A railway operator wants a small robot figure that greets passengers at unstaffed enquiry points. It is a tabletop guide robot on its own narrow counter. It turns toward whoever approaches, bows, gestures with two arms, lights its eyes, listens, sees and speaks. A touch display in front of it shows maps and notices. It wears a station uniform with a hat.

It stands indoors on a solid plinth, 700 x 600 mm, which may be drilled up to 40 mm deep. Passengers lean on it, push it, pull its arms and spill drinks. Staff have to reach fuses, drives and wearing parts from behind, with the figure left whole.

The operator supplies the display: 13.3 inch, 345 x 228 x 11 mm, 0.9 kg, VESA 75. The robot itself must bolt down on a VESA 100 pattern (four M4), so that it also fits other stands.

| Need | Target or limit |
|---|---|
| Volume | 50 a year |
| Size above the plinth | 700 wide, 600 deep, 800 high at most |
| Mass, without plinth | 13 kg at most |
| Turn | at least 50° to each side, reached within 1 s |
| Bow | at least 12° each way |
| Arms | raised at least 60° forward within 1 s; they carry nothing |
| Hat | up to 50 g |
| Supply | 12 V, 60 W at most |
| On the head | 100 N down, 50 N sideways |
| Near an arm's tip | 30 N pulled outward |
| On base, counter top, a display corner or the counter's front edge | 200 N |
| Stability | stays up at 200 N sideways at head height |
| Spilt drink | 200 ml over the base reaches no electrics |
| Static | 8 kV contact discharge, IEC 61000-4-2 |

The designer's answer:

**What passengers do to it**

The motions are light; the passengers are not. With its hat the head weighs about 0.25 kg. Even if all of that hung 30 mm off the nod axis, it would ask for only 0.07 N m. A lean of 100 N on the front of the face, 61 mm out, makes 6 N m. No small servo holds that, so every joint must give way without damage and then meet a solid stop.

Stability settles the stand. The head's centre sits 627 mm above the plinth, so 200 N there makes 125 N m. On a base 600 deep, ballast would need 125 / 0.3 = 417 N, or 42 kg, against a limit of 13. I therefore anchor it. Four M8 drop-in anchors, 30 deep, stand 561 x 379 apart, and a push from the front pulls 125 / 0.379 / 2 = 165 N on each of two. Their bolts pass through two steel rails that reach out past the case, where a spanner gets at them. Left free, it would tip sideways at about 112 N x 0.28 / 0.627 = 50 N.

**Turning the body, with the leads through the middle**

I turn the whole body and leave out a separate head turn. That saves an axis, and the collar can cradle the ears. The head only pitches, about the centre of its ball, so the gap to the neck cup stays even.

A servo directly on the turn axis would be simplest, but it would block the way for the leads. A belt would pull on the servo all the time. I set the servo 48 mm to one side with a 32-tooth acetal pinion on a 64-tooth aluminium gear, module 1. That leaves a hollow spindle with an 18 mm bore for four sheathed leads of Ø2.8. A slip ring isn't needed for ±60°: the leads hang in a loop, and 60° over 415 mm of free length is 145° a metre, against a rating of 180.

One servo type serves all four joints: 32 x 12 x 27.5 mm, 0.15 N m rated, 0.44 stalled. Geared two to one, it gives about 0.28 N m at the body. Two kilograms at a radius of 80 mm, brought to 90°/s in 0.2 s, need 0.10.

Stalled, the same drive would push with 0.88 N m, so the gear is also the plate of a slip clutch. It sits between two friction washers with a mean radius of 17 mm. At a friction of 0.2 it slips at 2 x 0.2 x 87 N x 0.017 m = 0.6 N m, and the disc spring reaches 110 N. Friction varies, so the nut is set by torque, not by position. A ring magnet on the spindle is read directly, so a slip loses no position. A buffered pin stops the body at about ±65°.

A push of 50 N on the head acts 250 mm above the upper of two 6805 bearings. With 20 mm between them, they see 675 and 625 N, about a quarter of their static rating. A single one would let the body rock in its play. Both sit in one bore, cut in one chucking.

**Nod and arms**

These joints are driven directly, without clutches: a push drives the servo back, and its encoder stays true. What must stay off the servo is side load. A milled housing bridges each servo and carries an Ø8 stainless shaft in two acetal bushes; a floating ring passes on torque alone. Thirty newtons outward at 56 mm from the shoulder make 1.7 N m. Over bush centres 5.5 mm apart that is 305 N, or 7.6 MPa on a bush; acetal yields at about 65. Lifting a 30 g arm needs about 0.01 N m, so I limit the arm servos to 0.2.

The nod has the same unit on one side and a plain journal on the other. A slot in the head meets the neck post at about 18°. Pins stop the arms 3° past each end of their swing.

**Skeleton and skin**

The shells could carry the load themselves, but then every seam would be structural. I use a frame: two folded legs of 1.5 mm aluminium, a 3 mm deck and a turned neck post. At the post's waist, Ø14 with a Ø10 bore, 50 N x 97 mm gives 24 MPa, and 100 N on the front of the face 32; 6061-T6 yields at about 275. The frame stands on the underbody's two feet, 115 apart, and steel sleeves take the screws' clamping force off the plastic.

At 50 a year no mould pays for nine different shell pieces. They are sintered in PA12, sanded and painted, with walls of 2.5 mm on the body and 2.2 on the head. Base cover and turntable are flat and large, so they are routed from ABS plate. Brackets, tray and counter are laser-cut and folded; shafts and bearing seats are turned.

**The spill and the lean**

A drink finds the 1 mm seam round the turntable. A skirt drips it into a gutter of about 70 ml, and two Ø12 drains lead it through hoses to 25 mm above the plinth. The hatch's top roofs the control board, and membranes seal the microphone holes.

The base cover overhangs its tray, so a lean on a corner would load the plastic. Two upright bearers on the shelf, with a cross bearer between them, reach through slots in the sloping deck and carry corners and front edge.

The display's plate stands between two cheeks 120 apart. A load of 200 N at a corner, 147 mm off centre, makes 29 N m. With the load itself that is about 350 N on the near cheek, while the far one is lifted with 150. The 1.5 mm front panel alone would bend, so a stay behind it, on the same four screws, leads this on to the shelf.

**Supply, leads and service**

At their limits the computer takes 15 W, the display 8, the servos 28 and the 5 V rail 7: together 58 W. Every moving lead but the speaker's is fused. A TVS array guards the USB socket, and a strap bonds the display's bracket to the tray.

The robot is built upward: turn axis into the tray, board, cover, turntable, underbody, frame, shoulders, nod, head, front shell, arms, rear shell. The leads are threaded as each link goes on, and their clamps are closed afterwards. It then bolts to the counter on VESA 100.

For service, a door on four screws bares a hatch on two, with fuses and plugs behind it. The turn servo slides 39 mm forward out of mesh and drops through a window. The clutch comes out through the tray's floor.

**Check against the brief**

- Size: met; 611 wide over the rails, 510 deep from display to rail ends, 723 high with the hat.
- Mass: to be weighed. My estimate is 11.4 kg, with rails, anchors, bearers and stay.
- Turn: range met at ±60°; 50° works out at about 0.8 s with ramps, to be timed.
- Bow: met, ±15°.
- Arms: range met at 70°; 60° at 120°/s takes 0.5 s plus ramps, to be timed.
- Hat: met on torque, 0.07 of 0.15 N m.
- Supply: 58 W by the sum above, only 2 W inside the limit, and without the computer's loss in feeding the display; to be measured. If it passes 60 W, the servos' current limits must come down.
- Volume: met by processes that need no moulds.
- Display and VESA 100 patterns: met on this counter. Other stands: missed where their plate is closed, since the leads' loop hangs about 160 mm below the screws' face. Before release for those, it needs a hollow spacer some 170 mm high and shorter hoses, which lifts the figure and makes it easier to tip: a shove of 200 N gains 34 N m, for which the stand's anchoring must be checked. Any other stand, open or closed, also needs bearers under the base cover's corners. Service from behind: met for the tray's fuses, board, turn servo and clutch; nod and arm servos, their bushes and self-resetting fuses, and the leads that twist, need the figure opened, so missed for those. Before release, shells and frame must change to let them out from behind, unless the operator accepts their change at a bench. None of these changes is in the model yet: it lacks the spacer, the shorter hoses and the bearers for other stands, and its shells and frame still have to be opened to reach those parts. The turn bearings stay in for life: with a dynamic rating of about 4.3 kN, even a constant 675 N leaves them (4300 / 675)³, or some 260 million turns.
- Head loads: on paper the neck post holds both, and the turn bearings the 50 N; the rest of the path, above all the sintered feet, is to be tested.
- Arm pull: the bushes hold on paper; the rest, above all the printed arm, is to be tested.
- 200 N leans and shoves: to be tested. The display corner is the weak spot: the load acts 97 mm beyond the display's pad, with 4 mm of air behind the case. The operator must say whether the case bears that; if not, the plate needs stiffer wings, packed up to the case.
- Stability: the anchors' pull is worked out above; the bending of rails and posts still has to be, before all of it is tested in the real plinth.
- Spill and static: to be tested. There is no ingress rating.

design.py (build123d, millimetres) builds the pieces and their assembly, and ends with product, the parts list, where each made piece names the folder of its shop programs. Its other words: bodies: what moves as one, the first standing still; joins: how the copies of a body hold; joints: a tree, each at 0 in the pose drawn; couples: gears, screws, belts and cables; cables: drawn only; order: each copy with the way it comes from, and how far; show: about six seconds of the product at work; stands: false if it is held, hung or bolted down; mounted: what a wall, door or bench holds; yearly: how many are made in a year; spec: the ratings, loads, sizes and flows of such a product; turn: leaves its place by turning; drives: what moves each axis; tools: tool points with their payload. Part 1 of 4:

FILE: design.py
"""Tabletop station guide robot on its counter: body turn, head nod and two arms."""

import functools
import math

from build123d import *


# ---------------------------------------------------------------- sizes
# Heights count from the top of the base. Angles round the body count from the chest toward +x.
BASE_Z = 400  # the counter's top case; the stand below it ends here, on two rails that are anchored to a plinth
YAW, SWING = -8, 3
TURN_RANGE, NOD_RANGE, ARM_BACK, ARM_FORWARD = 60, 15, 10, 70
SIDES = (1, -1)
SHEET, STEEL, HEAVY = 1.5, 2, 3  # sheet: in general, for the steel brackets, and for what carries head and arms
WALL, SEAM = 2.5, 0.3
CLEAR = {2: 2.2, 2.5: 2.9, 3: 3.4, 4: 4.5, 8: 9}  # clearance holes
CLINCH_HOLE = {3: 4.2, 4: 5.4}
STANDOFF_HOLE = {2.5: 4.2, 3: 4.2, 4: 7.1}
PILOT = {2.2: 1.7, 2.9: 2.3}  # for thread-forming screws
BOARD = 1.6

# Base cover and turntable
BASE, BASE_CORNER, BASE_EDGE, BASE_ROUND = 330, 18, 15, 8
COVER_SKIN, COVER_RIM, COVER_LEDGE, COVER_RIB, LEDGE_W = 4, 5, 12, 5, 14
DISC_D, DISC_T, DISC_GAP = 190, 4, 1
LIP_D, TROUGH_D, RING_D = 152, 196, 204  # dust lip under the turntable
SKIRT_D, SKIRT_Z, GUTTER_D, GUTTER_Z = 184, -7, 158, -12.5  # what is spilt drips off the turntable's skirt into a gutter of 70 ml
DRAIN_D, DRAIN_ANGLES, SPOUT_D, SPOUT_L, SPOUT_FLANGE = 12, (20, 160), 14, 22, (16.2, 1)  # two drains pass more than the seam lets in
HOSE, HOSE_L, HOSE_WAY, CLIP_Z = (13, 16), 360, 20, -30  # their hoses end 25 above the plinth
HUB_D, HUB_T, BAR, CHANNEL_W = 88, 12, (144, 48), 14.5  # underside of the turntable
CHANNEL_COVER, CHANNEL_COVER_T, CHANNEL_Z, CHANNEL_SCREWS = (134, 26), 1, -8.8, [(s * 48, s * 10.5) for s in SIDES]
STRIP, STRIP_T, STRIP_AT = (102, 12), 0.5, 110
MESH_HOLE, MESH_PITCH, MESH_COUNT = 1, 2.2, (52, 4)  # as fine as the laser cuts it
MIC_BOARD, MIC_SCREW_X, MIC_GASKET = (56, 14), 11, 12
MEMBRANE_D, MEMBRANE_T, RUNNEL, RUNNEL_X, RUNNEL_Z, WEEP_D = 10, 0.25, (40, 6), -27, -2, 3

# Tray
TRAY, TRAY_FLOOR, TRAY_FLANGE = 200, -83.5, (18, 132)
COVER_SCREWS = [(s * 110, y) for s in SIDES for y in (-56, 0, 56)]
MOUNT_HOLES = [(s * 50, t * 50) for s in SIDES for t in SIDES]  # four M4 on 100 x 100
LEG_L, HATCH_FOOT, HATCH_FLANGE, HATCH_Z, HATCH_SCREW_X = 8, 12, (14, 44), -49, 91.5
ROOF_Z, ROOF_EDGE, ROOF_LIP = -17, (46, -24.5), 8.5
MANHOLE_D, MANHOLE, PLATE_W, PLATE_Y, PLATE_SLOT = 70, (79, 50), 82, (-42, 44), 20  # the clutch comes out through the floor
PLATE_SCREWS = [(s * 32, t * 34) for s in SIDES for t in SIDES]
CONTROL, CONTROL_Y, CONTROL_POST = (170, 50), 73, 8
CONTROL_HOLES = [(x, t * 18) for x in (-80, 80) for t in SIDES] + [(-40, 18), (23, -18)]
CONTROL_PLUGS = {"mic right": -69, "sensor": -38, "camera": -22, "speaker": -11, "eyes": -2, "bus": 10, "turn": 35, "mic left": 69}
CONTROL_PLUG_Y = -20.5
JACK_X, USB_X, SWITCH_PLUG = -62, -18, (40, -4)
SWITCH_X, SWITCH_Z, MIC_HOLE = 62, -60, (-86, -30)
SENSOR, SENSOR_X, SENSOR_POST, SENSOR_HOLES, SENSOR_R = (26, 44), -25, 10, [(-8, -17), (-8, 5)], 18.5
LEAD_D, LOOP_Z = 2.8, -230  # the four sheathed leads of the turning joint, and where their loop turns back
CLAMP_PITCH, CLAMP_W, CLAMP_GAP = 24, 14, 2.4  # the gap pinches each of these leads
FLOOR_CLAMP_Z, FLOOR_CLAMP_H = -103, 9

# A1 spindle, from the top down
SPINDLE_D, SPINDLE_BORE, SPINDLE_FLATS, SHOULDER_D = 25, 18, 23, 28.5
FLANGE_D, FLANGE_TOP, FLANGE_T, FLANGE_PCD = 80, -10, 4, 60
SLEEVE_D, SLEEVE_BORE = 5, 3.2  # steel sleeves take the screws' clamping force off turntable and feet
BRIDGE_TOP, BRIDGE_SPAN, BRIDGE_W, BRIDGE_FOOT = -17.5, 92, 88, 20
BRIDGE_SCREWS = [(s * 57, t * 28) for s in SIDES for t in SIDES]
BEARING_D, BEARING_W, BEARING_PITCH, RETAIN_D = 37, 7, 20, 34  # 6805
HOUSING_D, HOUSING_PCD, HOUSING_LIP = 56, 47, 2
STOP_R, STOP_ANGLE, BUFFER_D, PIN_D, PIN_L, PIN_SEAT = 34, 65, 8, 5, 10, 4.97
THRUST_T, FRICTION_T, CLUTCH_D, SPRING_T, SPRING_H, NUT_T = 3, 1, 42, 0.5, 1.1, 7
MODULE, PRESSURE_ANGLE, BACKLASH, GEAR_TEETH, PINION_TEETH, GEAR_W, PINION_W = 1, 20, 0.08, 64, 32, 6, 7
GEAR_CENTRES = MODULE * (GEAR_TEETH + PINION_TEETH) / 2
SEAT_D, MAGNET_D, MAGNET_BORE, MAGNET_T = 25.01, 32, 22, 5  # the seat is 25 k5; a socket passes over the magnet to the nut
UPPER_BEARING = BRIDGE_TOP - STEEL - BEARING_W  # each of these is a lower face
LOWER_BEARING = UPPER_BEARING - BEARING_PITCH
THRUST_Z = LOWER_BEARING - THRUST_T
GEAR_Z = THRUST_Z - SHEET - FRICTION_T - GEAR_W
SPRING_Z = GEAR_Z - FRICTION_T - SHEET - SPRING_H
NUT_Z = SPRING_Z - NUT_T
THREAD_TOP, THREAD_END, SPINDLE_END = SPRING_Z + 2.4, NUT_Z + 0.8, NUT_Z - 3
TURN_WEB_Y, TURN_W, TURN_FOOT, TURN_FOOT_Y, TURN_SCREW_X = -70, 40, (76, 18), -84, 32
TURN_WINDOW, TURN_SLIDE = (48, -65, -34), 39  # the drive slides forward out of mesh and drops out: width, back edge and top of its window

# Bus servo, 32 x 12 x 27.5: z along the output, from the ears' mounting face
CASE_X, CASE_W, CASE_Z = (-6.5, 16.5), 12, (-14.5, 7.5)
EAR_HOLES, EAR_T = (-9, 19), 2.5
SPLINE_D, HORN_D, HORN_FACE, HORN_T, HORN_PCD, HORN_PILOT = 4.95, 13, 12.5, 2.5, 9, 4  # 25-tooth spline

# Body skin: height, half width, half depth. The back repeats the front
BODY_ROWS = [(20, 84, 89), (100, 75.5, 71), (205, 64, 53)]
WAVES, FOLD, FOLD_TOP = 6, 4, 165
HEM_Z, HEM_WAVE, HEM_LIFT, BELLY_Z = 28.5, 5.5, 5, 14
BELLY_ROLL = [(13, 0), (7, 0.08), (2.5, 0.33), (0.5, 0.66), (0, 1)]  # inset, share of the height to the seam
BIB = [(-71, 149), (-59, 164), (-41, 180), (-15, 194)]  # the collar's bevel seen from the side
HORN_Y, HORN_TOP = 11, 207
FOOT_X, FOOT, FOOT_ROUND = 57.5, (24, 62), 7
LENS_Z, BEZEL_D, BEZEL_Y, BEZEL_L, APERTURE = 164, 11, -53, 8, 4
NECK_R, NECK_WALL, NECK_TOP, NECK_BOTTOM = 48.5, 2, 186, 171

# Inside the body
FRAME_Z, DECK_Z, FRAME_W, FRAME_LEG, FRAME_FOOT, DECK_Y = 24, 118, 95, 60, 66, (-58, 54)
LUG_Z, LUG_Y, TAB_Z = 48, 62, 103
FRONT_SCREWS = [(s * 10, DECK_Y[0], TAB_Z) for s in SIDES] + [(s * 36, -LUG_Y, LUG_Z) for s in SIDES]
REAR_SCREWS = [(s * 23, y, z) for y, z in ((DECK_Y[1], TAB_Z), (LUG_Y, LUG_Z)) for s in SIDES]
LEG_CLAMP_Z, LEG_SCREW_Y, NECK_LEGS = 52, 18, [(s * 34, 28.5) for s in SIDES]
WINDOW_Z, WINDOW_T, LENS_GASKET = 5, 1, 1.5  # in the bezel
SPEAKER_D, SPEAKER_RIM, SPEAKER_Z, SPEAKER_SCREW_Y = 40, 4, 17.8, 26
CAMERA, CAMERA_Y, CAMERA_HOLES, CAMERA_POST, CAMERA_SCREWS = 32, -41, 28, 6, [(s * 8, -43.5) for s in SIDES]
JUNCTION, JUNCTION_Y, JUNCTION_POST, JUNCTION_HOLES = (58, 24), 37, 10, [(s * 25, 0) for s in SIDES]
JUNCTION_PLUGS = {"arm right": (-16, 7), "eyes": (-6, 7), "bus": (5, 7), "arm left": (16, 7), "nod": (-10, -7), "eye right": (0, -7), "eye left": (9, -7)}
DECK_HOLES, LEAD_HOLE, GROMMET_WALL = [(0, 21), (0, -26.5)], 13, 1
FOOT_WAY, FOOT_PILOT, FOOT_SCREW_Y = (14, 7.5), (16.5, 10), 16  # the way passes a JST XH-3 housing

# Shoulders and arms: z along the shoulder axis, from the skin
SHOULDER_ANGLE, SHOULDER_R, SHOULDER_Z, SHOULDER_TILT = 65, 68, 152, 7.5
ARM_L, ARM_W, ARM_T, ARM_GAP, ARM_SEAM, ARM_SKIRT = 86, 30, 11.5, 2.5, 2.5, 5
SHOULDER_SCREWS = [(s * 11.5, -20.5) for s in SIDES]
ARM_WALL, ARM_LIP, ARM_CORE_R, ARM_SPINE = 1.6, 1.1, 11.3, 12
BARB_H, BARB_L, BARB_Z, BARB_Y, BARB_BEAM = 0.9, 6, 3.6, (-13, -45), 20
TIP_Y, TIP_Z, TIP_W, TIP_T = -65, 5.8, 8, 2  # a screw under the tip locks the two halves together
ARM_HUB_D, ARM_HUB_BOSS, ARM_HUB_T, ARM_HUB_SEAT, ARM_HUB_PCD, ARM_HUB_KEY = 21, 12, 3, 2, 15.5, 3.5

# The bearing unit between servo and load, the same for both arms and the nod: z as for the shoulder
WEB_Z, CHEEK_Z, CHEEK_T, BOSS_D, BOSS_END = -35, -16.5, 5, 15, -6
SHOULDER_W, WEB_W, CHEEK_Y, PILLAR_W, PILLAR_TOP = 35, 39, (-12, 8), 6, 1.5
PILLAR_SCREWS = [(s * (SHOULDER_W - PILLAR_W) / 2, -5) for s in SIDES]
SHAFT_D, SHAFT_FLATS, COLLAR_D, COLLAR_T, TANG, TANG_RELIEF = 8, 5, 20, 2.5, (11, 3.85), (5.2, 1.2)
BUSH_D, BUSH_L, BUSH_FLANGE, END_PLAY = 10, 5, 1, 0.1
RUNNING = 0.15  # pressing a bush in takes 0.08 of it
COUPLING_T, COUPLING_SLOT = 2, (13.8, 3.9)  # it floats 0.5 each way
SWING_PIN_D, SWING_PIN_L, SWING_PIN_R, SWING_PIN_SEAT = 3, 8, 9.5, 2.98
COUPLING_Z = WEB_Z + HORN_FACE + 0.2  # each of these is an inner face
COLLAR_Z = CHEEK_Z - BUSH_FLANGE - END_PLAY - COLLAR_T
LOAD_Z = BOSS_END + BUSH_FLANGE + END_PLAY

# Head: from the centre of the ball
HEAD_Z, HEAD_R, HEAD_FLAT = 227, 61, 56.5
EAR_D, EAR_H, EAR_GAP = 50, 10.5, 0.6
EYE_TURN, EYE_LIFT, EYE_D, PUPIL_D = 28, 5, 33, 18
EYE_DISH = 56.3
HEAD_WALL, EAR_PEG, EYE_SEAT, PEG_D = 2.2, 14, 54.5, 6
EYE_BOARD_D, EYE_BOARD_Z, EYE_SCREW_Y = 35, 43, 22.5
POST_TOP, POST_D, POST_COLLAR, POST_COLLAR_T, POST_BORE, POST_SPIGOT, POST_PCD = 209, 14, 25, 7, 10, 12, 19  # the bore passes a JST PH-3 housing
NOD_WEB_X, IDLER_X, YOKE_Y, YOKE_Z, NOD_STOP = 16, -25.5, (-21, 19), (-16, 26), 18
YOKE_X = {1: NOD_WEB_X + LOAD_Z - WEB_Z, -1: 3.5 - IDLER_X}  # from the middle to each leg
WASHER_D, WASHER_T = 9, 0.8  # ISO 7093 M3
FACE_SCREWS, SKULL_SCREWS = [(-14, 0)], [(12, 11), (12, -11)]  # y, z on each side

# Costume
FELT, HAT_TILT = 1.5, 7
LINING_Z = 52.5
CROWN = [(0, 96), (11, 95), (21, 86), (29, 74), (36, 50)]
BRIM, BAND, HAT_BADGE = [(36, 50.5), (44, 58.5)], (59, 74), (24, 17)
TIE, TIE_T, TIE_TOP, TIE_L = [(11, 0), (9, -18), (14, -31), (21.5, -66)], 2, 151, 93
BADGE, BADGE_ANGLE, BADGE_Z = (39, 35), 29, 64

# Counter and display
CASE_HALF, FRONT_Y, BACK_Y, RIM_Z, RIM_W, BACK_RIM, BACK_TOP, SLOPE = 265, -195, 132, -5, 18, 12, -42, 8.5
PANEL_BOTTOM, PANEL_FLANGE, LID_DROP, LID_L = 15 - BASE_Z, 21, 13, 322
PAD, PAD_T = (96, 322), 10  # thick cloth, packed between the base and each side
SHELF_Z, SHELF_Y, SHELF_SCREWS, LID_SCREWS = TRAY_FLOOR - LEG_L, (-66, 66), (-45, 45), (60, 280)
BAY_X, BAY_Y = 144, -106
PIPE_D, PIPE_L, PIPE_FOOT, PIPE_CAP, PIPE_SCREWS = 28, 280, 13, 3, (-350, -125)
PIPE_WALL, PIPE_ACCESS, PIPE_Y = 1, 8.5, (FRONT_Y + 12, BACK_Y - 12)
RAIL, RAIL_L, RAIL_FOOT_D, RAIL_FOOT_WALL = (50, 12), 425, 16, 3
ANCHOR_OUT, ANCHOR_D, ANCHOR_L, ANCHOR_THREAD, ANCHOR_WASHER = 38, 10, 30, 13, 1.6  # an M8 anchor beside each post
BEARER_T, BEARER_X, BEARER_END, BEARER_NOSE, BEARER_FOOT, BEARER_SCREWS = 2, 151, 158, -60, (19, 124), [(11, s * 54) for s in SIDES]
FINGER_W, FRONT_FINGER, REAR_FINGER, CROSS_Y, CROSS_H, CROSS_TAB = 28, (-BEARER_END, -95), (98, 118), -151, 30, (-48, -36)
DOOR_W, DOOR_SILL, DOOR_LAP, DOOR_TOP, DOOR_SCREWS = 236, -200, 17, -15.5, [(s * 127, z) for s in SIDES for z in (-70, -185)]
DISPLAY, DISPLAY_T, DISPLAY_CORNER, DISPLAY_TILT, DISPLAY_AT = (345, 228), 11, 14, 32, (-259, -112)
VESA = [(s * 37.5, t * 37.5) for s in SIDES for t in SIDES]  # VESA 75
DISPLAY_PAD, DISPLAY_PLUGS, PLUG_L, FERRITE_L = 4, (76, 19), 23, 22
DISPLAY_NOTCH, DISPLAY_NOTCH_Y = 1.5, (10, 96)
SOCKET_X = DISPLAY_NOTCH - DISPLAY[0] / 2
HANGER_W, HANGER_Y, HANGER_Z, HANGER_FOOT, HANGER_LIP = 120, (-75, 60), (-215, -60), 22, (264, 12)  # the cheeks stand close beside the display's pad
STAY_Z, STAY_KNEE, STAY_SCREWS = (-121, -95), -110, [(s * 42, -107) for s in SIDES]
CUP, CUP_SCREWS = 34, [(-10, 22), (-22, 10)]
COMPUTER, COMPUTER_AT, INLET_AT = (115, 110, 45), (0, -280), (-110, -315)
SHELF_FLANGE, FRONT_HOLE, GROMMET_D, LOOP_DROP = 30, (-130, -130), 20, 8


# ---------------------------------------------------------------- helpers
def sin(angle):
    return math.sin(math.radians(angle))


def cos(angle):
    return math.cos(math.radians(angle))


def ring_of(diameter, count=4, start=45):
    return [(diameter / 2 * cos(start + k * 360 / count), diameter / 2 * sin(start + k * 360 / count)) for k in range(count)]


UP, DOWN = (Align.CENTER, Align.CENTER, Align.MIN), (Align.CENTER, Align.CENTER, Align.MAX)
OVER = Rot(180, 0, 0)
TO_X = {s: Rot(0, s * 90, 0) for s in SIDES}  # turn z to +x or -x
TO_Y = {s: Rot(-s * 90, 0, 0) for s in SIDES}


def profile(*points, plane=Plane.XZ):
    """A polygon; a third number at a point chamfers that corner."""
    with BuildSketch(plane) as sketch:
        Polygon(*[p[:2] for p in points], align=None)
        for x, y, size in (p for p in points if len(p) > 2):
            chamfer(sketch.vertices().sort_by_distance((x, y, 0))[0], size)
    return sketch.sketch


def strip(plane, thickness, *points):
    """The section of a bent sheet along its middle line, with an inside radius of one thickness."""
    line = [Vector(p) for p in points]
    ways = [(b - a).normalized() for a, b in zip(line, line[1:])]
    normals = [Vector(-w.Y, w.X) for w in ways]
    mitres = [normals[0], *((a + b) / (1 + a.dot(b)) for a, b in zip(normals, normals[1:])), normals[-1]]
    left, right = ([p + m * (s * thickness / 2) for p, m in zip(line, mitres)] for s in SIDES)
    with BuildSketch(plane) as sketch:
        Polygon(*right, *left[::-1], align=None)
        for k, (a, b) in enumerate(zip(ways, ways[1:]), 1):
            inner, outer = (left, right) if a.cross(b).Z > 0 else (right, left)
            fillet(sketch.vertices().sort_by_distance(inner[k])[0], thickness)
            fillet(sketch.vertices().sort_by_distance(outer[k])[0], 2 * thickness)
    return sketch.sketch


def holes(diameter, places, depth=12):
    """Holes through a thin wall: along z of each place, half the depth to either side."""
    with Locations(*places):
        Cylinder(diameter / 2, depth, mode=Mode.SUBTRACT)


def annulus(outside, bore, height, lead=0.0):
    with BuildPart() as piece:
        Cylinder(outside / 2, height, align=UP)
        Cylinder(bore / 2, height, align=UP, mode=Mode.SUBTRACT)
        if lead:
            chamfer(piece.edges().filter_by(GeomType.CIRCLE), lead)
    return piece.part


def girth(angle, z):
    """The body's radius: an oval that swells toward the hem, where it falls into folds."""
    wide, deep = (sum(row[k] * math.prod((z - o[0]) / (row[0] - o[0]) for o in BODY_ROWS if o is not row) for row in BODY_ROWS) for k in (1, 2))
    fade = max(FOLD_TOP - z, 0) / (FOLD_TOP - BODY_ROWS[0][0])
    return 1 / math.hypot(sin(angle) / wide, cos(angle) / deep) + FOLD * fade**2 * cos(WAVES * angle) * (1 - 0.4 * sin(angle) ** 2)


def hem(angle):
    return HEM_Z - HEM_WAVE * cos(WAVES * angle) + HEM_LIFT * cos(2 * angle)


def hoop(place, count=48):
    """A closed curve round the body; place gives radius and height at each angle."""
    angles = [180 + k * 360 / count for k in range(count)]
    points = [(r * sin(a), -r * cos(a), z) for a in angles for r, z in [place(a)]]
    return Wire([Edge.make_spline(points, periodic=True, parameters=list(range(count + 1)))])


def hull(*runs):
    """A solid lofted through runs of hoops, with a crease between runs and flat ends."""
    sides = [face for run in runs for face in Shell.make_loft(run).faces()]
    return Solid(Shell([Face(runs[0][0]), *sides, Face(runs[-1][-1])])).fix()


@functools.cache
def skin(inset=0.0, past=0.0):
    """The bell from the wavy hem, whose edge is bevelled inward, to above the collar."""
    def row(share):
        level = lambda a: hem(a) - past + (HORN_TOP + 4 - hem(a) + 2 * past) * share
        return hoop(lambda a: (girth(a, level(a)) - inset, level(a)))

    rows = [row(k / 4) for k in range(5)]
    return hull([hoop(lambda a: (30, HEM_Z - past if past else 2 * HEM_Z)), rows[0]], rows)


def collar_line(drop=0.0):
    """The body from the side: the bib's bevel, rising to the horns under the ears."""
    bevel = [(y, z - drop) for y, z in BIB]
    with BuildSketch(Plane.YZ) as sketch:
        with BuildLine():
            Spline(bevel)
            Polyline(bevel[-1], (-HORN_Y, HORN_TOP), (0, HORN_TOP)) if not drop else Line(bevel[-1], (0, bevel[-1][1]))
            Polyline(bevel[0], (-110, bevel[0][1]), (-110, 0), (0, 0))
            mirror(about=Plane.YZ)
        make_face()
    return sketch.sketch


def on_skin(angle, z, span, lift):
    """A place on the body: z out of the skin, y up along its chord over span."""
    top, bottom = girth(angle, z + span / 2), girth(angle, z - span / 2)
    lean = math.degrees(math.atan2(bottom - top, span))
    skew = math.degrees(math.atan2(girth(angle - 5, z) - girth(angle + 5, z), girth(angle, z) * math.radians(10)))
    return Rot(0, 0, angle) * Pos(0, -(top + bottom) / 2, z) * Rot(0, 0, skew) * Rot(90 - lean, 0, 0) * Pos(0, 0, lift)


def crown_radius(z):
    """The hat's crown is a cone where the band lies."""
    (r1, z1), (r0, z0) = CROWN[-2:]
    return r0 + (r1 - r0) * (z - z0) / (z1 - z0)


def gear(teeth):
    """The outline of a spur gear, with involute flanks and a tooth on +x."""
    pitch = MODULE * teeth / 2
    base, root, tip = pitch * cos(PRESSURE_ANGLE), pitch - 1.25 * MODULE, pitch + MODULE
    roll = lambda r: math.degrees(math.sqrt(max(r / base, 1) ** 2 - 1) - math.acos(min(base / r, 1)))
    half = lambda r: 90 / teeth - math.degrees(BACKLASH / 2 / pitch) + roll(pitch) - roll(r)
    at = lambda r, angle: (r * cos(angle), r * sin(angle))
    edges = []
    for middle in (k * 360 / teeth for k in range(teeth)):
        rise, fall = ([at(r, middle + s * half(r)) for r in (root, pitch, tip)] for s in (-1, 1))
        edges += [Edge.make_three_point_arc(*points) for points in (
            rise, (rise[2], at(tip, middle), fall[2]), fall[::-1], (fall[0], at(root, middle + 180 / teeth), at(root, middle + 360 / teeth - half(root))))]
    return Face(Wire(edges))


def deck_level(y, under=0.0):
    """The height of the sloping deck's top, or of a face that far under it."""
    return RIM_Z - ((y - FRONT_Y) * sin(SLOPE) + LID_DROP + under) / cos(SLOPE)


def on_deck(y, z):
    """A point of the side view, along and above the sloping deck."""
    return (y - FRONT_Y) * cos(SLOPE) - (z - RIM_Z) * sin(SLOPE), (y - FRONT_Y) * sin(SLOPE) + (z - RIM_Z) * cos(SLOPE) + LID_DROP


def behind(place, depth):
    """Where the nut or insert of a screw sits."""
    return place * Pos(0, 0, -depth) * OVER


# Places, each within the frame of its link
SHOULDER_AXIS = Pos(0, -SHOULDER_R, SHOULDER_Z - DECK_Z) * Rot(90 - SHOULDER_TILT, 0, 0)
SHOULDER_FOOT = {s: Rot(0, 0, s * SHOULDER_ANGLE) * Pos(0, 0, DECK_Z) for s in SIDES}
SHOULDER = {s: SHOULDER_FOOT[s] * SHOULDER_AXIS for s in SIDES}
SHOULDER_SERVO = Pos(0, 0, WEB_Z) * Rot(0, 0, -90)
NOD_UNIT = Plane((NOD_WEB_X - WEB_Z, 0, 0), x_dir=(0, -1, 0), z_dir=(1, 0, 0)).location
NOD_SERVO = NOD_UNIT * SHOULDER_SERVO
SWING_PINS = {s: ring_of(2 * SWING_PIN_R, 1, 270 - s * (ARM_FORWARD - ARM_BACK) / 2)[0] for s in SIDES}
TURN_SERVO = Pos(0, -GEAR_CENTRES, GEAR_Z + (GEAR_W + PINION_W) / 2 + HORN_FACE) * OVER
TURN_X = sum(EAR_HOLES) / 2
TURN_SCREWS = [(TURN_X + s * TURN_SCREW_X, TURN_FOOT_Y) for s in SIDES]
DRAINS = [ring_of((GUTTER_D + DISC_D) / 2 + DISC_GAP, 1, angle)[0] for angle in DRAIN_ANGLES]
FLOOR_CLAMP = Pos(0, PLATE_Y[1], FLOOR_CLAMP_Z) * TO_Y[-1]
FLOOR_SCREWS = [FLOOR_CLAMP * Pos(s * CLAMP_PITCH / 2, 0) for s in SIDES]
TIP_SCREW = Pos(0, TIP_Y, TIP_Z) * TO_Y[-1]
HATCH_SCREWS = [Pos(s * HATCH_SCREW_X, TRAY / 2, HATCH_Z) * TO_Y[1] for s in SIDES]
EYE = {s: Rot(0, 0, s * EYE_TURN) * Rot(90 - EYE_LIFT, 0, 0) for s in SIDES}
MIC = {s: Pos(s * STRIP_AT, -STRIP_AT) * Rot(0, 0, 90 - s * 45) for s in SIDES}
LEG_CLAMP = {s: Plane((s * FRAME_W / 2, 0, LEG_CLAMP_Z), x_dir=(0, 1, 0), z_dir=(s, 0, 0)).location for s in SIDES}
CLAMP_SCREWS = [LEG_CLAMP[s] * Pos(t * CLAMP_PITCH / 2, 0) for s in SIDES for t in SIDES]
LEG_SCREWS = [Pos(s * FRAME_W / 2, t * LEG_SCREW_Y, TAB_Z) * TO_X[s] for s in SIDES for t in SIDES]
DECK_NUTS = [behind(place, HEAVY) for place in (
    *[SHOULDER_FOOT[s] * Pos(*p) for s in SIDES for p in SHOULDER_SCREWS],
    *[Pos(*p, DECK_Z) for p in CAMERA_SCREWS],
    *[Pos(*p) * TO_Y[1] for p in REAR_SCREWS[:2]],
    *[place * Pos(0, 0, -SHEET) for place in LEG_SCREWS])]
CAMERA_PLACE = Pos(0, CAMERA_Y, LENS_Z) * TO_Y[-1]
CAMERA_POSTS = [(s * CAMERA_HOLES / 2, -CAMERA_HOLES / 2) for s in SIDES]
SLANT = Pos(0, FRONT_Y, RIM_Z) * Rot(-SLOPE, 0, 0)
SCREEN = Pos(0, *DISPLAY_AT) * Rot(90 - DISPLAY_TILT, 0, 0)
CUP_PLACES = [Pos(s * DISPLAY[0] / 2, -DISPLAY[1] / 2, -DISPLAY_PAD - SHEET) * Rot(0, 0, 45 * s - 45) for s in SIDES]
HANGER_SCREWS = [(s * (HANGER_W / 2 + HANGER_FOOT - 10), z) for s in SIDES for z in (HANGER_Z[1] - 12, HANGER_Z[0] + 12)]
STAY_AT = [Pos(x, SHELF_Y[0] - SHEET / 2, z) * TO_Y[-1] for x, z in STAY_SCREWS]
SHELF_NUTS = [(s * BEARER_X + x, y) for s in SIDES for x, y in BEARER_SCREWS]
POST_PITCH = PIPE_Y[1] - PIPE_Y[0]
ANCHOR_Y = [s * (POST_PITCH / 2 + ANCHOR_OUT) for s in SIDES]


# ---------------------------------------------------------------- base
def make_base_cover():
    inside = BASE - 2 * COVER_RIM
    with BuildPart() as piece:
        with BuildSketch():
            RectangleRounded(BASE, BASE, BASE_CORNER)
        extrude(amount=-BASE_EDGE)
        fillet(piece.edges().group_by(Axis.Z)[-1], BASE_ROUND)
        with BuildSketch(Plane.XY.offset(-BASE_EDGE)):
            RectangleRounded(inside, inside, BASE_CORNER - COVER_RIM)
            Circle(TROUGH_D / 2, mode=Mode.SUBTRACT)  # the gutter's floor
        extrude(amount=BASE_EDGE - COVER_LEDGE, mode=Mode.SUBTRACT)
        with BuildSketch(Plane.XY.offset(-COVER_LEDGE)) as pockets:  # between ledge, ring, ribs and bosses
            RectangleRounded(inside - 2 * LEDGE_W, inside - 2 * LEDGE_W, 6)
            Circle(RING_D / 2, mode=Mode.SUBTRACT)
            with Locations(*[(0, y) for x, y in COVER_SCREWS if x > 0]):
                Rectangle(BASE, 2 * COVER_RIB, mode=Mode.SUBTRACT)
            Rectangle(COVER_RIB, BASE, mode=Mode.SUBTRACT)
            fillet(pockets.vertices().filter_by(lambda v: abs(v.Y) < RING_D / 2 or abs(v.X) < COVER_RIB), 5.5)
            with Locations(*MIC.values()):
                SlotOverall(2 * MIC_SCREW_X + 8, MIC_GASKET + 4, mode=Mode.SUBTRACT)
        extrude(amount=COVER_LEDGE - COVER_SKIN, mode=Mode.SUBTRACT)
        Cylinder(DISC_D / 2 + DISC_GAP, DISC_T + 1, align=DOWN, mode=Mode.SUBTRACT)
        Cylinder(LIP_D / 2, BASE_EDGE, align=DOWN, mode=Mode.SUBTRACT)
        with BuildSketch():  # gutter
            Circle(DISC_D / 2 + DISC_GAP)
            Circle(GUTTER_D / 2, mode=Mode.SUBTRACT)
        extrude(amount=GUTTER_Z, mode=Mode.SUBTRACT)
        holes(SPOUT_D + 0.1, [Pos(*p) for p in DRAINS], 2 * BASE_EDGE)
        holes(SPOUT_FLANGE[0] + 0.2, [Pos(*p, GUTTER_Z) for p in DRAINS], 2 * SPOUT_FLANGE[1])
        with BuildSketch():
            with Locations(*MIC.values()):
                RectangleRounded(STRIP[0] + 0.4, STRIP[1] + 0.4, 1.2)
        extrude(amount=-STRIP_T, mode=Mode.SUBTRACT)
        holes(4, MIC.values(), 2 * BASE_EDGE)
        holes(MEMBRANE_D + 0.4, MIC.values(), 2 * (STRIP_T + MEMBRANE_T))  # a membrane seals each sound hole
        with BuildSketch():  # a runnel under each strip leads water away from it to a weep hole
            with Locations(*[MIC[s] * Pos(RUNNEL_X, 0) for s in SIDES]):
                SlotOverall(*RUNNEL)
        extrude(amount=RUNNEL_Z, mode=Mode.SUBTRACT)
        holes(WEEP_D, [MIC[s] * Pos(RUNNEL_X - (RUNNEL[0] - RUNNEL[1]) / 2, 0) for s in SIDES], 2 * BASE_EDGE)
        holes(MIC_GASKET + 0.4, [MIC[s] * Pos(0, 0, -COVER_LEDGE) for s in SIDES], 2 * 3)
        holes(5, [Pos(*p, -COVER_LEDGE) for p in COVER_SCREWS], 2 * 8)
        holes(PILOT[2.2], [MIC[s] * Pos(t * MIC_SCREW_X, 0, -COVER_LEDGE) for s in SIDES for t in SIDES], 2 * 6.5)
    return piece.part


def make_drain_spout():  # it is cemented into the gutter's floor
    bore, shank, (flange, seat) = DRAIN_D / 2, SPOUT_D / 2, SPOUT_FLANGE
    with BuildPart() as piece:
        revolve(profile((bore, 0, 0.5), (flange / 2, 0), (flange / 2, -seat), (shank, -seat), (shank, -SPOUT_L, 0.5), (bore, -SPOUT_L)), Axis.Z)
    return piece.part


def make_mesh_strip():
    with BuildPart() as piece:
        with BuildSketch():
            RectangleRounded(*STRIP, 1)
            with HexLocations(MESH_PITCH / 2, *MESH_COUNT):
                Circle(MESH_HOLE / 2, mode=Mode.SUBTRACT)
        extrude(amount=STRIP_T)
    return piece.part


def foot_ways():
    with BuildSketch() as sketch:
        with Locations(*[(s * FOOT_X, 0) for s in SIDES]):
            SlotOverall(*FOOT_WAY, rotation=90)
    return sketch.sketch


def make_turntable():
    with BuildPart() as piece:
        Cylinder(DISC_D / 2, DISC_T, align=DOWN)
        with BuildSketch():  # drip skirt
            Circle(DISC_D / 2)
            Circle(SKIRT_D / 2, mode=Mode.SUBTRACT)
        extrude(amount=SKIRT_Z)
        with BuildSketch():
            Circle(HUB_D / 2)
        extrude(amount=-HUB_T)
        with BuildSketch():
            RectangleRounded(*BAR, 8)
        extrude(amount=-HUB_T)
        fillet(piece.edges().filter_by(Axis.Z).filter_by(lambda e: abs(abs(e.center().Y) - BAR[1] / 2) < 0.1 and abs(e.center().X) < HUB_D / 2), 6)
        with Locations((0, 0, FLANGE_TOP)):  # pilot for the spindle's flange
            Cylinder(FLANGE_D / 2 + 0.1, 2, align=DOWN, mode=Mode.SUBTRACT)
        with BuildSketch(Plane.XY.offset(-WALL)):  # the harness runs out to both feet
            RectangleRounded(2 * FOOT_X + FOOT_WAY[1] + 4, CHANNEL_W, 4.2)
        extrude(amount=-HUB_T, mode=Mode.SUBTRACT)
        with BuildSketch(Plane.XY.offset(CHANNEL_Z)):  # rebate for the channel's cover
            RectangleRounded(*[size + 0.4 for size in CHANNEL_COVER], 5.2)
        extrude(amount=-HUB_T, mode=Mode.SUBTRACT)
        holes(PILOT[2.2], [Pos(*p, CHANNEL_Z) for p in CHANNEL_SCREWS], 2 * 6.5)
        extrude(foot_ways(), -HUB_T, mode=Mode.SUBTRACT)
        holes(4, [Pos(s * FOOT_X, t * FOOT_SCREW_Y) for s in SIDES for t in SIDES], 2 * 8)
        with Locations(*ring_of(FLANGE_PCD)):
            CounterBoreHole(SLEEVE_D / 2 + 0.05, WASHER_D / 2 + 0.25, DISC_T)
    return piece.part


def make_channel_cover():  # it keeps the harness off the spindle's flange
    with BuildPart() as piece:
        with BuildSketch():
            RectangleRounded(*CHANNEL_COVER, 5)
            SlotOverall(SPINDLE_BORE + 10, CHANNEL_W + 2, mode=Mode.SUBTRACT)
        extrude(amount=CHANNEL_COVER_T)
        holes(2.5, [Pos(*p) for p in CHANNEL_SCREWS])
    return piece.part


TRAY_HALF, TRAY_FLAT, TRAY_RIM = (TRAY - SHEET) / 2, TRAY / 2 - 2 * SHEET, -COVER_LEDGE - 2 * SHEET


def make_tray():  # it stands on four M4 legs at VESA 100
    mid, top, edge = TRAY_FLOOR - SHEET / 2, -COVER_LEDGE - SHEET / 2, TRAY / 2 + TRAY_FLANGE[0]
    with BuildPart() as piece:
        extrude(strip(Plane.XZ, SHEET, (-TRAY_HALF, TRAY_RIM), (-TRAY_HALF, mid), (TRAY_HALF, mid), (TRAY_HALF, TRAY_RIM)), TRAY_FLAT, both=True)
        extrude(strip(Plane.YZ, SHEET, (-TRAY_HALF, TRAY_RIM), (-TRAY_HALF, mid), (0, mid)), TRAY_FLAT, both=True)
        for s in SIDES:
            extrude(strip(Plane.XZ, SHEET, (s * TRAY_HALF, top - 6), (s * TRAY_HALF, top), (s * edge, top)), TRAY_FLANGE[1] / 2, both=True)
            back = strip(Plane.XY.offset(HATCH_Z), SHEET, (s * TRAY_HALF, TRAY_HALF - 6), (s * TRAY_HALF, TRAY_HALF), (s * (TRAY / 2 - HATCH_FLANGE[0]), TRAY_HALF))
            extrude(back, HATCH_FLANGE[1] / 2, both=True)
        holes(CLEAR[4], [Pos(*p, top) for p in COVER_SCREWS])
        holes(STANDOFF_HOLE[4], [Pos(*p, mid) for p in MOUNT_HOLES])
        holes(CLINCH_HOLE[4], [Pos(*p, mid) for p in BRIDGE_SCREWS])
        holes(CLINCH_HOLE[3], HATCH_SCREWS, 4)
        holes(CLINCH_HOLE[3], [Pos(*p, mid) for p in PLATE_SCREWS + TURN_SCREWS])
        holes(HOSE_WAY, [Pos(*p, mid) for p in DRAINS])
        holes(STANDOFF_HOLE[3], [Pos(x, CONTROL_Y + y, mid) for x, y in CONTROL_HOLES])
        with BuildSketch(Plane.XY.offset(mid)) as manhole:  # for gear, clutch and sensor, and the harness's loop
            Circle(MANHOLE_D / 2)
            Rectangle(*MANHOLE)
            Rectangle(PLATE_SLOT, PLATE_Y[1] + 2.5, align=(Align.CENTER, Align.MIN))
            fillet(manhole.vertices().filter_by(lambda v: abs(v.Y) > 1), 2)
        extrude(amount=SHEET, both=True, mode=Mode.SUBTRACT)
        width, back, head = TURN_WINDOW
        with Locations((TURN_X, back, head)):  # the turn drive's window, in floor and front
            Box(width, TRAY, TRAY, align=(Align.CENTER, Align.MAX, Align.MAX), mode=Mode.SUBTRACT)
        with BuildSketch(Plane.YZ):  # vents in both sides
            with Locations((0, -48)), GridLocations(12, 1, 13, 1):
                SlotOverall(40, 5, rotation=90)
        extrude(amount=TRAY / 2, both=True, mode=Mode.SUBTRACT)
        holes(LEAD_HOLE, [Pos(s * TRAY_HALF, *MIC_HOLE) * TO_X[1] for s in SIDES])
    return piece.part


def make_floor_plate():
    """It closes the tray under the clutch and carries the angle sensor; the harness hangs through its slot, and is clamped to its flange"""
    mid, (front, back) = TRAY_FLOOR - 1.5 * SHEET, PLATE_Y
    with BuildPart() as piece:
        extrude(strip(Plane.YZ, SHEET, (front, mid), (back + SHEET / 2, mid), (back + SHEET / 2, FLOOR_CLAMP_Z - 7)), PLATE_W / 2, both=True)
        with Locations((0, 0, FLOOR_CLAMP_Z + 9)):
            Box(PLATE_SLOT, TRAY, 20, align=UP, mode=Mode.SUBTRACT)
        holes(CLEAR[3], [Pos(*p, mid) for p in PLATE_SCREWS] + FLOOR_SCREWS, 4)
        holes(STANDOFF_HOLE[3], [Pos(SENSOR_X + x, y, mid) for x, y in SENSOR_HOLES])
    return piece.part


def make_tray_hatch():
    """Board, fuses and plugs are reached through the counter's door and the tray's back. Its top roofs the board, and sheds drips past both its ends"""
    face, foot, board = (TRAY + SHEET) / 2, TRAY_FLOOR - 1.5 * SHEET, TRAY_FLOOR - SHEET + CONTROL_POST + BOARD
    with BuildPart() as piece:
        extrude(strip(Plane.YZ, SHEET, (TRAY / 2 - HATCH_FOOT, foot), (face, foot), (face, ROOF_Z), ROOF_EDGE, (ROOF_EDGE[0], ROOF_EDGE[1] + ROOF_LIP)), TRAY_FLAT, both=True)
        holes(CLEAR[3], HATCH_SCREWS)
        with BuildSketch(Plane.XZ.offset(-TRAY / 2)):
            with Locations((SWITCH_X, SWITCH_Z)):
                Rectangle(19.2, 12.9)  # rocker switch
            with Locations((JACK_X, board + 6.5)):
                Circle(6)
            with Locations((USB_X, board + 6)):
                RectangleRounded(14, 13, 1.5)
        extrude(amount=-SHEET, mode=Mode.SUBTRACT)
    return piece.part


def make_bearing_bridge():
    leg, top, foot = (BRIDGE_SPAN - STEEL) / 2, BRIDGE_TOP - STEEL / 2, TRAY_FLOOR + STEEL / 2
    toe = BRIDGE_SPAN / 2 + BRIDGE_FOOT
    with BuildPart() as piece:
        extrude(strip(Plane.XZ, STEEL, (-toe, foot), (-leg, foot), (-leg, top), (leg, top), (leg, foot), (toe, foot)), BRIDGE_W / 2, both=True)
        holes(RETAIN_D, [Pos(0, 0, top)])
        holes(CLEAR[4], [Pos(*p, top) for p in ring_of(HOUSING_PCD)] + [Pos(*p, foot) for p in BRIDGE_SCREWS], 4)
        with BuildSketch(Plane.XY.offset(BRIDGE_TOP)):  # the stop pin's slot
            SlotArc(Edge.make_circle(STOP_R, start_angle=90 - STOP_ANGLE + 1, end_angle=90 + STOP_ANGLE - 1), BUFFER_D + 1)
        extrude(amount=-STEEL, mode=Mode.SUBTRACT)
        with BuildSketch(Plane.YZ):
            with Locations((0, (top + foot) / 2)):
                RectangleRounded(54, 36, 6)
        extrude(amount=toe, both=True, mode=Mode.SUBTRACT)
    return piece.part


def make_bearing_housing():
    seat, length = BEARING_D / 2, BEARING_PITCH + BEARING_W
    end = -length - HOUSING_LIP
    with BuildPart() as piece:  # one seat, 37 H7, for both 6805 bearings
        revolve(profile((seat, 0, 0.5), (HOUSING_D / 2, 0, 0.5), (HOUSING_D / 2, -8, 0.5), (20.5, -8), (20.5, end, 0.5), (RETAIN_D / 2, end), (RETAIN_D / 2, -length), (seat, -length)), Axis.Z)
        holes(4, [Pos(*p) for p in ring_of(HOUSING_PCD)], 2 * 9)
    return piece.part


def make_spindle():
    bore, under, shoulder, seat_end = SPINDLE_BORE / 2, FLANGE_TOP - FLANGE_T, UPPER_BEARING + BEARING_W, LOWER_BEARING - 1
    nose = MAGNET_BORE / 2 - 0.05
    with BuildPart() as piece:  # a seat for the two 6805 bearings, M25 x 1.5 for the KM5 nut, and a nose that centres the magnet
        revolve(profile((bore, FLANGE_TOP, 2), (FLANGE_D / 2, FLANGE_TOP, 0.4), (FLANGE_D / 2, under, 0.4), (SHOULDER_D / 2, under), (SHOULDER_D / 2, shoulder), (SEAT_D / 2, shoulder),
                        (SEAT_D / 2, seat_end), (SPINDLE_D / 2, seat_end - 1), (SPINDLE_D / 2, THREAD_END, 1), (nose, THREAD_END), (nose, SPINDLE_END, 0.3), (bore, SPINDLE_END, 0.8)), Axis.Z)
        with Locations(*[(s * (SPINDLE_FLATS / 2 + 2), 0, THRUST_Z + 0.3) for s in SIDES]):  # flats key the drive washers
            Box(4, SPINDLE_D, 30, align=DOWN, mode=Mode.SUBTRACT)
        holes(3, [Pos(*p, FLANGE_TOP) for p in ring_of(FLANGE_PCD)])
        holes(PIN_SEAT, [Pos(0, STOP_R, FLANGE_TOP)])
    return piece.part


def make_inner_spacer():
    return annulus(SHOULDER_D, SPINDLE_D + 0.2, BEARING_PITCH - BEARING_W, 0.3)


def make_outer_spacer():
    return annulus(BEARING_D - 0.2, RETAIN_D - 1, BEARING_PITCH - BEARING_W, 0.3)


def make_thrust_ring():
    return annulus(SHOULDER_D, SPINDLE_D + 0.2, THRUST_T, 0.3)


def make_drive_washer():
    with BuildPart() as piece:
        with BuildSketch():
            Circle(SPINDLE_D / 2 + 0.15)
            Rectangle(SPINDLE_FLATS + 0.25, CLUTCH_D, mode=Mode.INTERSECT)
        keyed = extrude(amount=SHEET, mode=Mode.PRIVATE)
        Cylinder(CLUTCH_D / 2, SHEET, align=UP)
        add(keyed, mode=Mode.SUBTRACT)
    return piece.part


def make_friction_washer():
    return annulus(CLUTCH_D, SPINDLE_D + 0.3, FRICTION_T)


def make_spindle_gear():  # it is the clutch's plate too
    with BuildPart() as piece:
        extrude(gear(GEAR_TEETH), GEAR_W)
        holes(SPINDLE_D + 0.1, [Pos()], 3 * GEAR_W)
        chamfer(piece.edges().filter_by(lambda e: e.is_closed), 0.3)
    return piece.part


def make_servo_pinion():
    with BuildPart() as piece:
        extrude(gear(PINION_TEETH), PINION_W)
        holes(HORN_PILOT, [Pos()], 3 * PINION_W)
        holes(CLEAR[2], [Pos(*p) for p in ring_of(HORN_PCD, start=0)], 3 * PINION_W)
    return piece.part


def servo_seat(place):
    """The window and two tapped holes that take a servo."""
    with Locations(place * Pos(sum(CASE_X) / 2, 0)):
        Box(CASE_X[1] - CASE_X[0] + 0.4, CASE_W + 0.4, 8, mode=Mode.SUBTRACT)
    holes(2, [place * Pos(x, 0) for x in EAR_HOLES], 8)


def make_turn_bracket():  # it is screwed under the tray, so that servo and pinion come out from below
    top, foot = TURN_SERVO.position.Z + STEEL / 2, TRAY_FLOOR - SHEET - STEEL / 2
    with BuildPart() as piece:
        extrude(strip(Plane.YZ.offset(TURN_X), STEEL, (-GEAR_CENTRES + 10, top), (TURN_WEB_Y, top), (TURN_WEB_Y, foot), (TURN_FOOT_Y, foot)), TURN_W / 2, both=True)
        with BuildSketch(Plane.XY.offset(foot)):
            with Locations((TURN_X, TURN_FOOT_Y)):
                RectangleRounded(*TURN_FOOT, 3)
            with Locations(*TURN_SCREWS):  # slots set the gears' backlash
                SlotCenterToCenter(2, CLEAR[3], rotation=90, mode=Mode.SUBTRACT)
        extrude(amount=STEEL / 2, both=True)
        servo_seat(TURN_SERVO)
    return piece.part


def make_stop_buffer():
    return annulus(BUFFER_D, PIN_D - 0.4, 3)


def make_cable_clamp():
    with BuildPart() as piece:
        with BuildSketch():
            SlotCenterToCenter(CLAMP_PITCH, 8)
        extrude(amount=5.5)
        with Locations(*[(s * (CLAMP_PITCH / 2 + 1), 0, 3) for s in SIDES]):
            Box(9, 8, 5, align=UP, mode=Mode.SUBTRACT)
        Box(CLAMP_W, 8, 2 * CLAMP_GAP, mode=Mode.SUBTRACT)
        holes(CLEAR[3], [Pos(s * CLAMP_PITCH / 2, 0) for s in SIDES])
    return piece.part


def make_floor_clamp():  # it holds the fixed end of the harness's loop
    with BuildPart() as piece:
        with BuildSketch():
            SlotCenterToCenter(CLAMP_PITCH, 8)
        extrude(amount=FLOOR_CLAMP_H)
        Box(CLAMP_W, 8, 2 * CLAMP_GAP, mode=Mode.SUBTRACT)
        holes(PILOT[2.9], [Pos(s * CLAMP_PITCH / 2, 0) for s in SIDES], 2 * FLOOR_CLAMP_H)
    return piece.part


def board(size, screws, diameter):
    with BuildPart() as piece:
        with BuildSketch():
            RectangleRounded(*size, 2)
        extrude(amount=BOARD)
        holes(diameter, [Pos(*p) for p in screws])
    return piece.part


def make_control_board():
    return board(CONTROL, CONTROL_HOLES, 3.2)


def make_sensor_board():
    return board(SENSOR, SENSOR_HOLES, 3.2)


def make_microphone_board():
    return board(MIC_BOARD, [(s * MIC_SCREW_X, 0) for s in SIDES], 2.7)


def make_junction_board():
    return board(JUNCTION, JUNCTION_HOLES, 3.2)


def make_microphone_gasket():
    return annulus(MIC_GASKET, 6.6, 4)

# ---------------------------------------------------------------- body
def make_underbody():
    def row(inset, share, floor=BELLY_Z):
        return hoop(lambda a: (girth(a, hem(a)) - inset, floor + (hem(a) - SEAM - floor) * share))

    def lip(inset, rise):
        return hoop(lambda a: (girth(a, hem(a) + rise) - inset, hem(a) + rise))

    floor, spigot = BELLY_Z + WALL, WALL + 0.7
    outside = [row(*r) for r in BELLY_ROLL]
    inside = [row(spigot + 1.8 + inset * 0.75, share, floor) for inset, share in BELLY_ROLL[::-1]]
    creases = [outside[-1], row(spigot, 1), lip(spigot, 4), lip(spigot + 1.8, 4), inside[0]]
    with BuildPart() as foot:
        with BuildSketch():
            SlotOverall(*FOOT[::-1], rotation=90)
        extrude(amount=floor - 0.5)
        fillet(foot.edges().group_by(Axis.Z)[0], FOOT_ROUND)
        with BuildSketch():  # the frame stands on this pad
            SlotCenterToCenter(2 * FOOT_SCREW_Y + 6, 9.6, rotation=90)
        extrude(amount=FRAME_Z)
        with BuildSketch(Plane.XY.offset(FOOT_ROUND)):
            SlotOverall(*[size + 3 for size in FOOT_PILOT], rotation=90)
        extrude(amount=FRAME_Z - FOOT_ROUND)
        with BuildSketch(Plane.XY.offset(FRAME_Z)):  # centres the leg, and keeps the harness off its edge
            SlotOverall(*FOOT_PILOT, rotation=90)
        extrude(amount=2)
        chamfer(foot.edges().group_by(Axis.Z)[-1], 0.4)
    with BuildPart() as piece:
        add(hull(outside, *zip(creases, creases[1:]), inside))
        with Locations(*[(s * FOOT_X, 0) for s in SIDES]):
            add(foot.part)
        extrude(foot_ways(), 1.5 * FRAME_Z, mode=Mode.SUBTRACT)
        holes(SLEEVE_D + 0.3, [Pos(s * FOOT_X, t * FOOT_SCREW_Y) for s in SIDES for t in SIDES], 2 * FRAME_Z)
        for x, y, z in FRONT_SCREWS[2:] + REAR_SCREWS[2:]:  # gusseted lugs for the shells
            way, thick = math.copysign(1, y), 4 if y < 0 else 6
            section = profile((y, floor - 1), (y, z + 5), (y - way * thick, z + 5), (y - way * thick, z - 6), (y - way * 14, floor - 1), plane=Plane.YZ.offset(x))
            extrude(section, 4.5, both=True)
            holes(CLEAR[3] if y < 0 else 4, [Pos(x, y, z) * TO_Y[1]], 14)
        with Locations((0, 0, floor - 1)):  # speaker seat and grille
            add(annulus(SPEAKER_D + 4, SPEAKER_D + 0.6, 5))
            with Locations(*[(0, s * SPEAKER_SCREW_Y) for s in SIDES]):
                Cylinder(3, SPEAKER_Z + SPEAKER_RIM - floor + 1, align=UP)
        holes(PILOT[2.2], [Pos(0, s * SPEAKER_SCREW_Y, SPEAKER_Z + SPEAKER_RIM) for s in SIDES], 2 * 6)
        with BuildSketch(Plane.XY.offset(BELLY_Z)):
            for k, length in enumerate((16, 26, 30, 30, 26, 16)):
                with Locations((0, (k - 2.5) * 4.6)):
                    SlotOverall(length, 2.2)
        extrude(amount=WALL, mode=Mode.SUBTRACT)
    return piece.part


@functools.cache
def body_shell():
    """Both halves as one: the skin, less the room inside and the seats of neck, head and ears."""
    ball, bore = HEAD_R + 1.3, NECK_R + 0.6
    with BuildPart() as room:
        add(skin(WALL, 3))
        extrude(collar_line(1.4 * WALL), 100, both=True, mode=Mode.INTERSECT)
        with Locations((0, 0, HEAD_Z)):
            Sphere(ball + WALL, rotation=(0, 0, 90), mode=Mode.SUBTRACT)
        with Locations((0, 0, NECK_BOTTOM + 1)):
            Cylinder(bore + WALL, 30, align=UP, mode=Mode.SUBTRACT)
        with Locations(*[Pos(*p) * TO_Y[-1] for p in FRONT_SCREWS]):  # bosses
            Cylinder(4.5, 30, align=UP, mode=Mode.SUBTRACT)
        with Locations(*[Pos(*p) * TO_Y[1] for p in REAR_SCREWS]):
            Cylinder(5, 30, align=UP, mode=Mode.SUBTRACT)
        with Locations(Pos(0, BEZEL_Y + 1, LENS_Z) * TO_Y[-1]):
            Cylinder(7.5, 15, align=UP, mode=Mode.SUBTRACT)
    with BuildPart() as shell:
        add(skin())
        extrude(collar_line(), 100, both=True, mode=Mode.INTERSECT)
        with Locations((0, 0, HEAD_Z)):
            Sphere(ball, rotation=(0, 0, 90), mode=Mode.SUBTRACT)
            Cylinder(EAR_D / 2 + 1, 160, rotation=(0, 90, 0), mode=Mode.SUBTRACT)
            Cylinder(bore, 2 * (ball + 2 * WALL), mode=Mode.SUBTRACT)
        add(room.part, mode=Mode.SUBTRACT)
    return shell.part


def make_front_shell():
    def tongue(s, outer, y):
        """A strip along the side seam."""
        heights = range(42, 183, 20)
        line = lambda inset: [(s * (girth(90, z) - inset), z) for z in heights]
        return profile(*line(outer), *line(WALL + 2.2)[::-1], plane=Plane.XZ.offset(-y))

    with BuildPart() as piece:
        add(body_shell())
        split(bisect_by=Plane.XZ.offset(SEAM / 2), keep=Keep.TOP)
        for s in SIDES:
            extrude(tongue(s, WALL - 1, -2.5), 2, both=True)
            extrude(tongue(s, WALL + 0.5, 1), 2.5, both=True)
        holes(BOSS_D, [SHOULDER[s] for s in SIDES])
        holes(4, [Pos(*p) * TO_Y[-1] for p in FRONT_SCREWS], 2 * 7)
        with Locations(Pos(0, BEZEL_Y, LENS_Z) * TO_Y[-1]):
            Cylinder(BEZEL_D / 2 + 0.1, 15, align=UP, mode=Mode.SUBTRACT)
            Cylinder(4.6, 6, mode=Mode.SUBTRACT)
            with Locations((0, 0, -1)):  # room for the lens
                Cylinder(6.5, 6, align=DOWN, mode=Mode.SUBTRACT)
    return piece.part


def make_rear_shell():
    with BuildPart() as piece:
        add(body_shell())
        split(bisect_by=Plane.XZ.offset(-SEAM / 2), keep=Keep.BOTTOM)
        holes(CLEAR[3], [Pos(*p) * TO_Y[1] for p in REAR_SCREWS])
        with Locations(*[Pos(*p) * TO_Y[1] * Pos(0, 0, 3) for p in REAR_SCREWS]):
            Cylinder(3.25, 30, align=UP, mode=Mode.SUBTRACT)
        with BuildSketch(Plane.XZ.offset(-LUG_Y)):  # vents
            with Locations((0, 76)), GridLocations(1, 6, 1, 4):
                SlotOverall(30, 2)
        extrude(amount=-30, mode=Mode.SUBTRACT)
    return piece.part


def make_neck_cup():
    with BuildPart() as piece:
        with Locations((0, 0, NECK_BOTTOM)):
            add(annulus(2 * NECK_R, 2 * (NECK_R - NECK_WALL), NECK_TOP - NECK_BOTTOM))
        fillet(piece.edges().group_by(Axis.Z)[-1].sort_by(SortBy.RADIUS)[-1], 1)
        for x, y in NECK_LEGS:  # two legs, each webbed to the ring
            with Locations(Pos(x, y, NECK_BOTTOM + 7) * Rot(0, 0, math.degrees(math.atan2(y, x)))):
                Cylinder(3.8, NECK_BOTTOM + 7 - DECK_Z, align=DOWN)
                Box(NECK_R - 1 - math.hypot(x, y), 7.6, 7, align=(Align.MIN, Align.CENTER, Align.MAX))
        holes(PILOT[2.9], [Pos(*p, DECK_Z) for p in NECK_LEGS], 2 * 10)
    return piece.part


def make_frame_deck():
    side, top, toe = FRAME_W / 2 - SHEET - HEAVY / 2, DECK_Z - HEAVY / 2, TAB_Z - 7
    front, back, flat, tab = DECK_Y[0] + HEAVY / 2, DECK_Y[1] - HEAVY / 2, side - 1.5 * HEAVY, 30
    half = [(tab, front + 1.5 * HEAVY), (flat, -FRAME_LEG / 2 - 6), (flat, FRAME_LEG / 2 + 6), (tab, back - 1.5 * HEAVY)]
    with BuildPart() as piece:
        extrude(strip(Plane.XZ, HEAVY, (-side, toe), (-side, top), (side, top), (side, toe)), FRAME_LEG / 2, both=True)
        extrude(profile(*half, *[(-x, y) for x, y in half[::-1]], plane=Plane.XY.offset(top)), HEAVY / 2, both=True)
        extrude(strip(Plane.YZ, HEAVY, (front, toe), (front, top), (front + 10, top)), 18, both=True)
        for x, _, _ in REAR_SCREWS[:2]:
            extrude(strip(Plane.YZ.offset(x), HEAVY, (back, toe), (back, top), (back - 10, top)), 7, both=True)
        holes(LEAD_HOLE, [Pos(*p, top) for p in DECK_HOLES], 8)
        holes(POST_SPIGOT + 0.2, [Pos(0, 0, top)])
        holes(CLEAR[3], [Pos(*p, top) for p in ring_of(POST_PCD) + NECK_LEGS] + [Pos(*p) * TO_Y[1] for p in FRONT_SCREWS[:2]], 8)
        holes(CLINCH_HOLE[3], DECK_NUTS, 8)
        holes(STANDOFF_HOLE[3], [Pos(x, JUNCTION_Y + y, top) for x, y in JUNCTION_HOLES])
    return piece.part


def make_frame_leg():
    leg, foot = (FRAME_W - SHEET) / 2, FRAME_Z + SHEET / 2
    with BuildPart() as piece:
        extrude(strip(Plane.XZ, SHEET, (leg, TAB_Z + 7), (leg, foot), (FRAME_FOOT, foot)), FRAME_LEG / 2, both=True)
        with BuildSketch(Plane.YZ):
            with Locations((0, 77)):
                RectangleRounded(36, 34, 6)
        extrude(amount=FRAME_W, mode=Mode.SUBTRACT)
        with BuildSketch(Plane.XY.offset(FRAME_Z)):
            with Locations((FOOT_X, 0)):
                SlotOverall(*[size + 0.4 for size in FOOT_PILOT], rotation=90)
        extrude(amount=SHEET, mode=Mode.SUBTRACT)
        holes(CLEAR[3], [Pos(FOOT_X, t * FOOT_SCREW_Y, foot) for t in SIDES] + LEG_SCREWS[:2], 4)
        holes(CLINCH_HOLE[3], CLAMP_SCREWS[:2], 4)
    return piece.part


def make_speaker_clamp():
    with BuildPart() as piece:
        with BuildSketch():
            Circle(SPEAKER_D / 2 + 1)
            SlotCenterToCenter(2 * SPEAKER_SCREW_Y, 8, rotation=90)
            Circle(SPEAKER_D / 2 - 2.5, mode=Mode.SUBTRACT)
        extrude(amount=SHEET)
        holes(2.5, [Pos(0, s * SPEAKER_SCREW_Y) for s in SIDES])
    return piece.part


def make_speaker_gasket():
    return annulus(SPEAKER_D, SPEAKER_D - 7, 2)


def make_camera_bracket():
    web, foot = CAMERA_Y + CAMERA_POST - SHEET / 2, DECK_Z + SHEET / 2
    with BuildPart() as piece:
        extrude(strip(Plane.YZ, SHEET, (web - 14.5, foot), (web, foot), (web, LENS_Z - 9)), 18.5, both=True)
        holes(CLEAR[3], [Pos(*p, foot) for p in CAMERA_SCREWS], 4)
        holes(STANDOFF_HOLE[2.5], [CAMERA_PLACE * Pos(*p, -CAMERA_POST) for p in CAMERA_POSTS])
    return piece.part


def make_camera_bezel():
    rim, stop, seat = BEZEL_D / 2, APERTURE / 2, WINDOW_Z + WINDOW_T
    with BuildPart() as piece:
        revolve(profile((4, 0), (rim, 0, 0.3), (rim, BEZEL_L), (stop + 1.5, BEZEL_L), (stop, BEZEL_L - 1.5), (stop, seat), (4, seat)), Axis.Z)
        fillet(piece.edges().group_by(Axis.Z)[-1].sort_by(SortBy.RADIUS)[-1], 1.5)
    return piece.part


def make_camera_window():
    with BuildPart() as piece:
        Cylinder(3.85, WINDOW_T, align=UP)
    return piece.part


def make_camera_gasket():
    return annulus(7.8, APERTURE, LENS_GASKET)


# ---------------------------------------------------------------- shoulders and arms
def make_shoulder_bracket():
    axis = (SHOULDER_AXIS * Pos(0, 0, WEB_Z - HEAVY / 2)).position
    web = lambda z: (axis.Y + (z - axis.Z) * sin(SHOULDER_TILT) / cos(SHOULDER_TILT), z)
    with BuildPart() as piece:
        extrude(strip(Plane.YZ, HEAVY, (SHOULDER_SCREWS[0][1] + 4.5, HEAVY / 2), web(HEAVY / 2), web(axis.Z + 12.5)), SHOULDER_W / 2, both=True)
        with BuildSketch(Plane(SHOULDER_AXIS * Pos(0, 0, WEB_Z))):  # wider where the housing stands
            with Locations((0, PILLAR_SCREWS[0][1])):
                RectangleRounded(WEB_W, 18, 2)
        extrude(amount=-HEAVY)
        servo_seat(SHOULDER_AXIS * SHOULDER_SERVO)
        holes(CLEAR[3], [SHOULDER_AXIS * Pos(*p, WEB_Z) for p in PILLAR_SCREWS] + [Pos(*p) for p in SHOULDER_SCREWS], 8)
    return piece.part


def make_shoulder_housing():  # it bridges the servo, and takes all loads but the torque off it
    low, high = CHEEK_Y
    with BuildPart() as piece:
        with BuildSketch(Plane.XY.offset(CHEEK_Z)) as cheek:
            with Locations((0, low)):
                Rectangle(SHOULDER_W, high - low, align=(Align.CENTER, Align.MIN))
            fillet(cheek.vertices().group_by(Axis.Y)[-1], 6)
            fillet(cheek.vertices().group_by(Axis.Y)[0], 1)
        extrude(amount=CHEEK_T)
        with BuildSketch(Plane.XY.offset(WEB_Z)):
            with Locations(*[(x, low) for x, _ in PILLAR_SCREWS]):
                RectangleRounded(PILLAR_W, PILLAR_TOP - low, 1, align=(Align.CENTER, Align.MIN))
        extrude(amount=CHEEK_Z - WEB_Z)
        with Locations((0, 0, CHEEK_Z)):
            Cylinder(BOSS_D / 2, BOSS_END - CHEEK_Z, align=UP)
        holes(BUSH_D, [Pos(0, 0, CHEEK_Z)], 5 * BUSH_L)
        holes(SWING_PIN_SEAT, [Pos(*p, CHEEK_Z) for p in SWING_PINS.values()])  # one for the left arm's stop, one for the right
        holes(3, [Pos(*p, WEB_Z) for p in PILLAR_SCREWS], 2 * 7)
    return piece.part
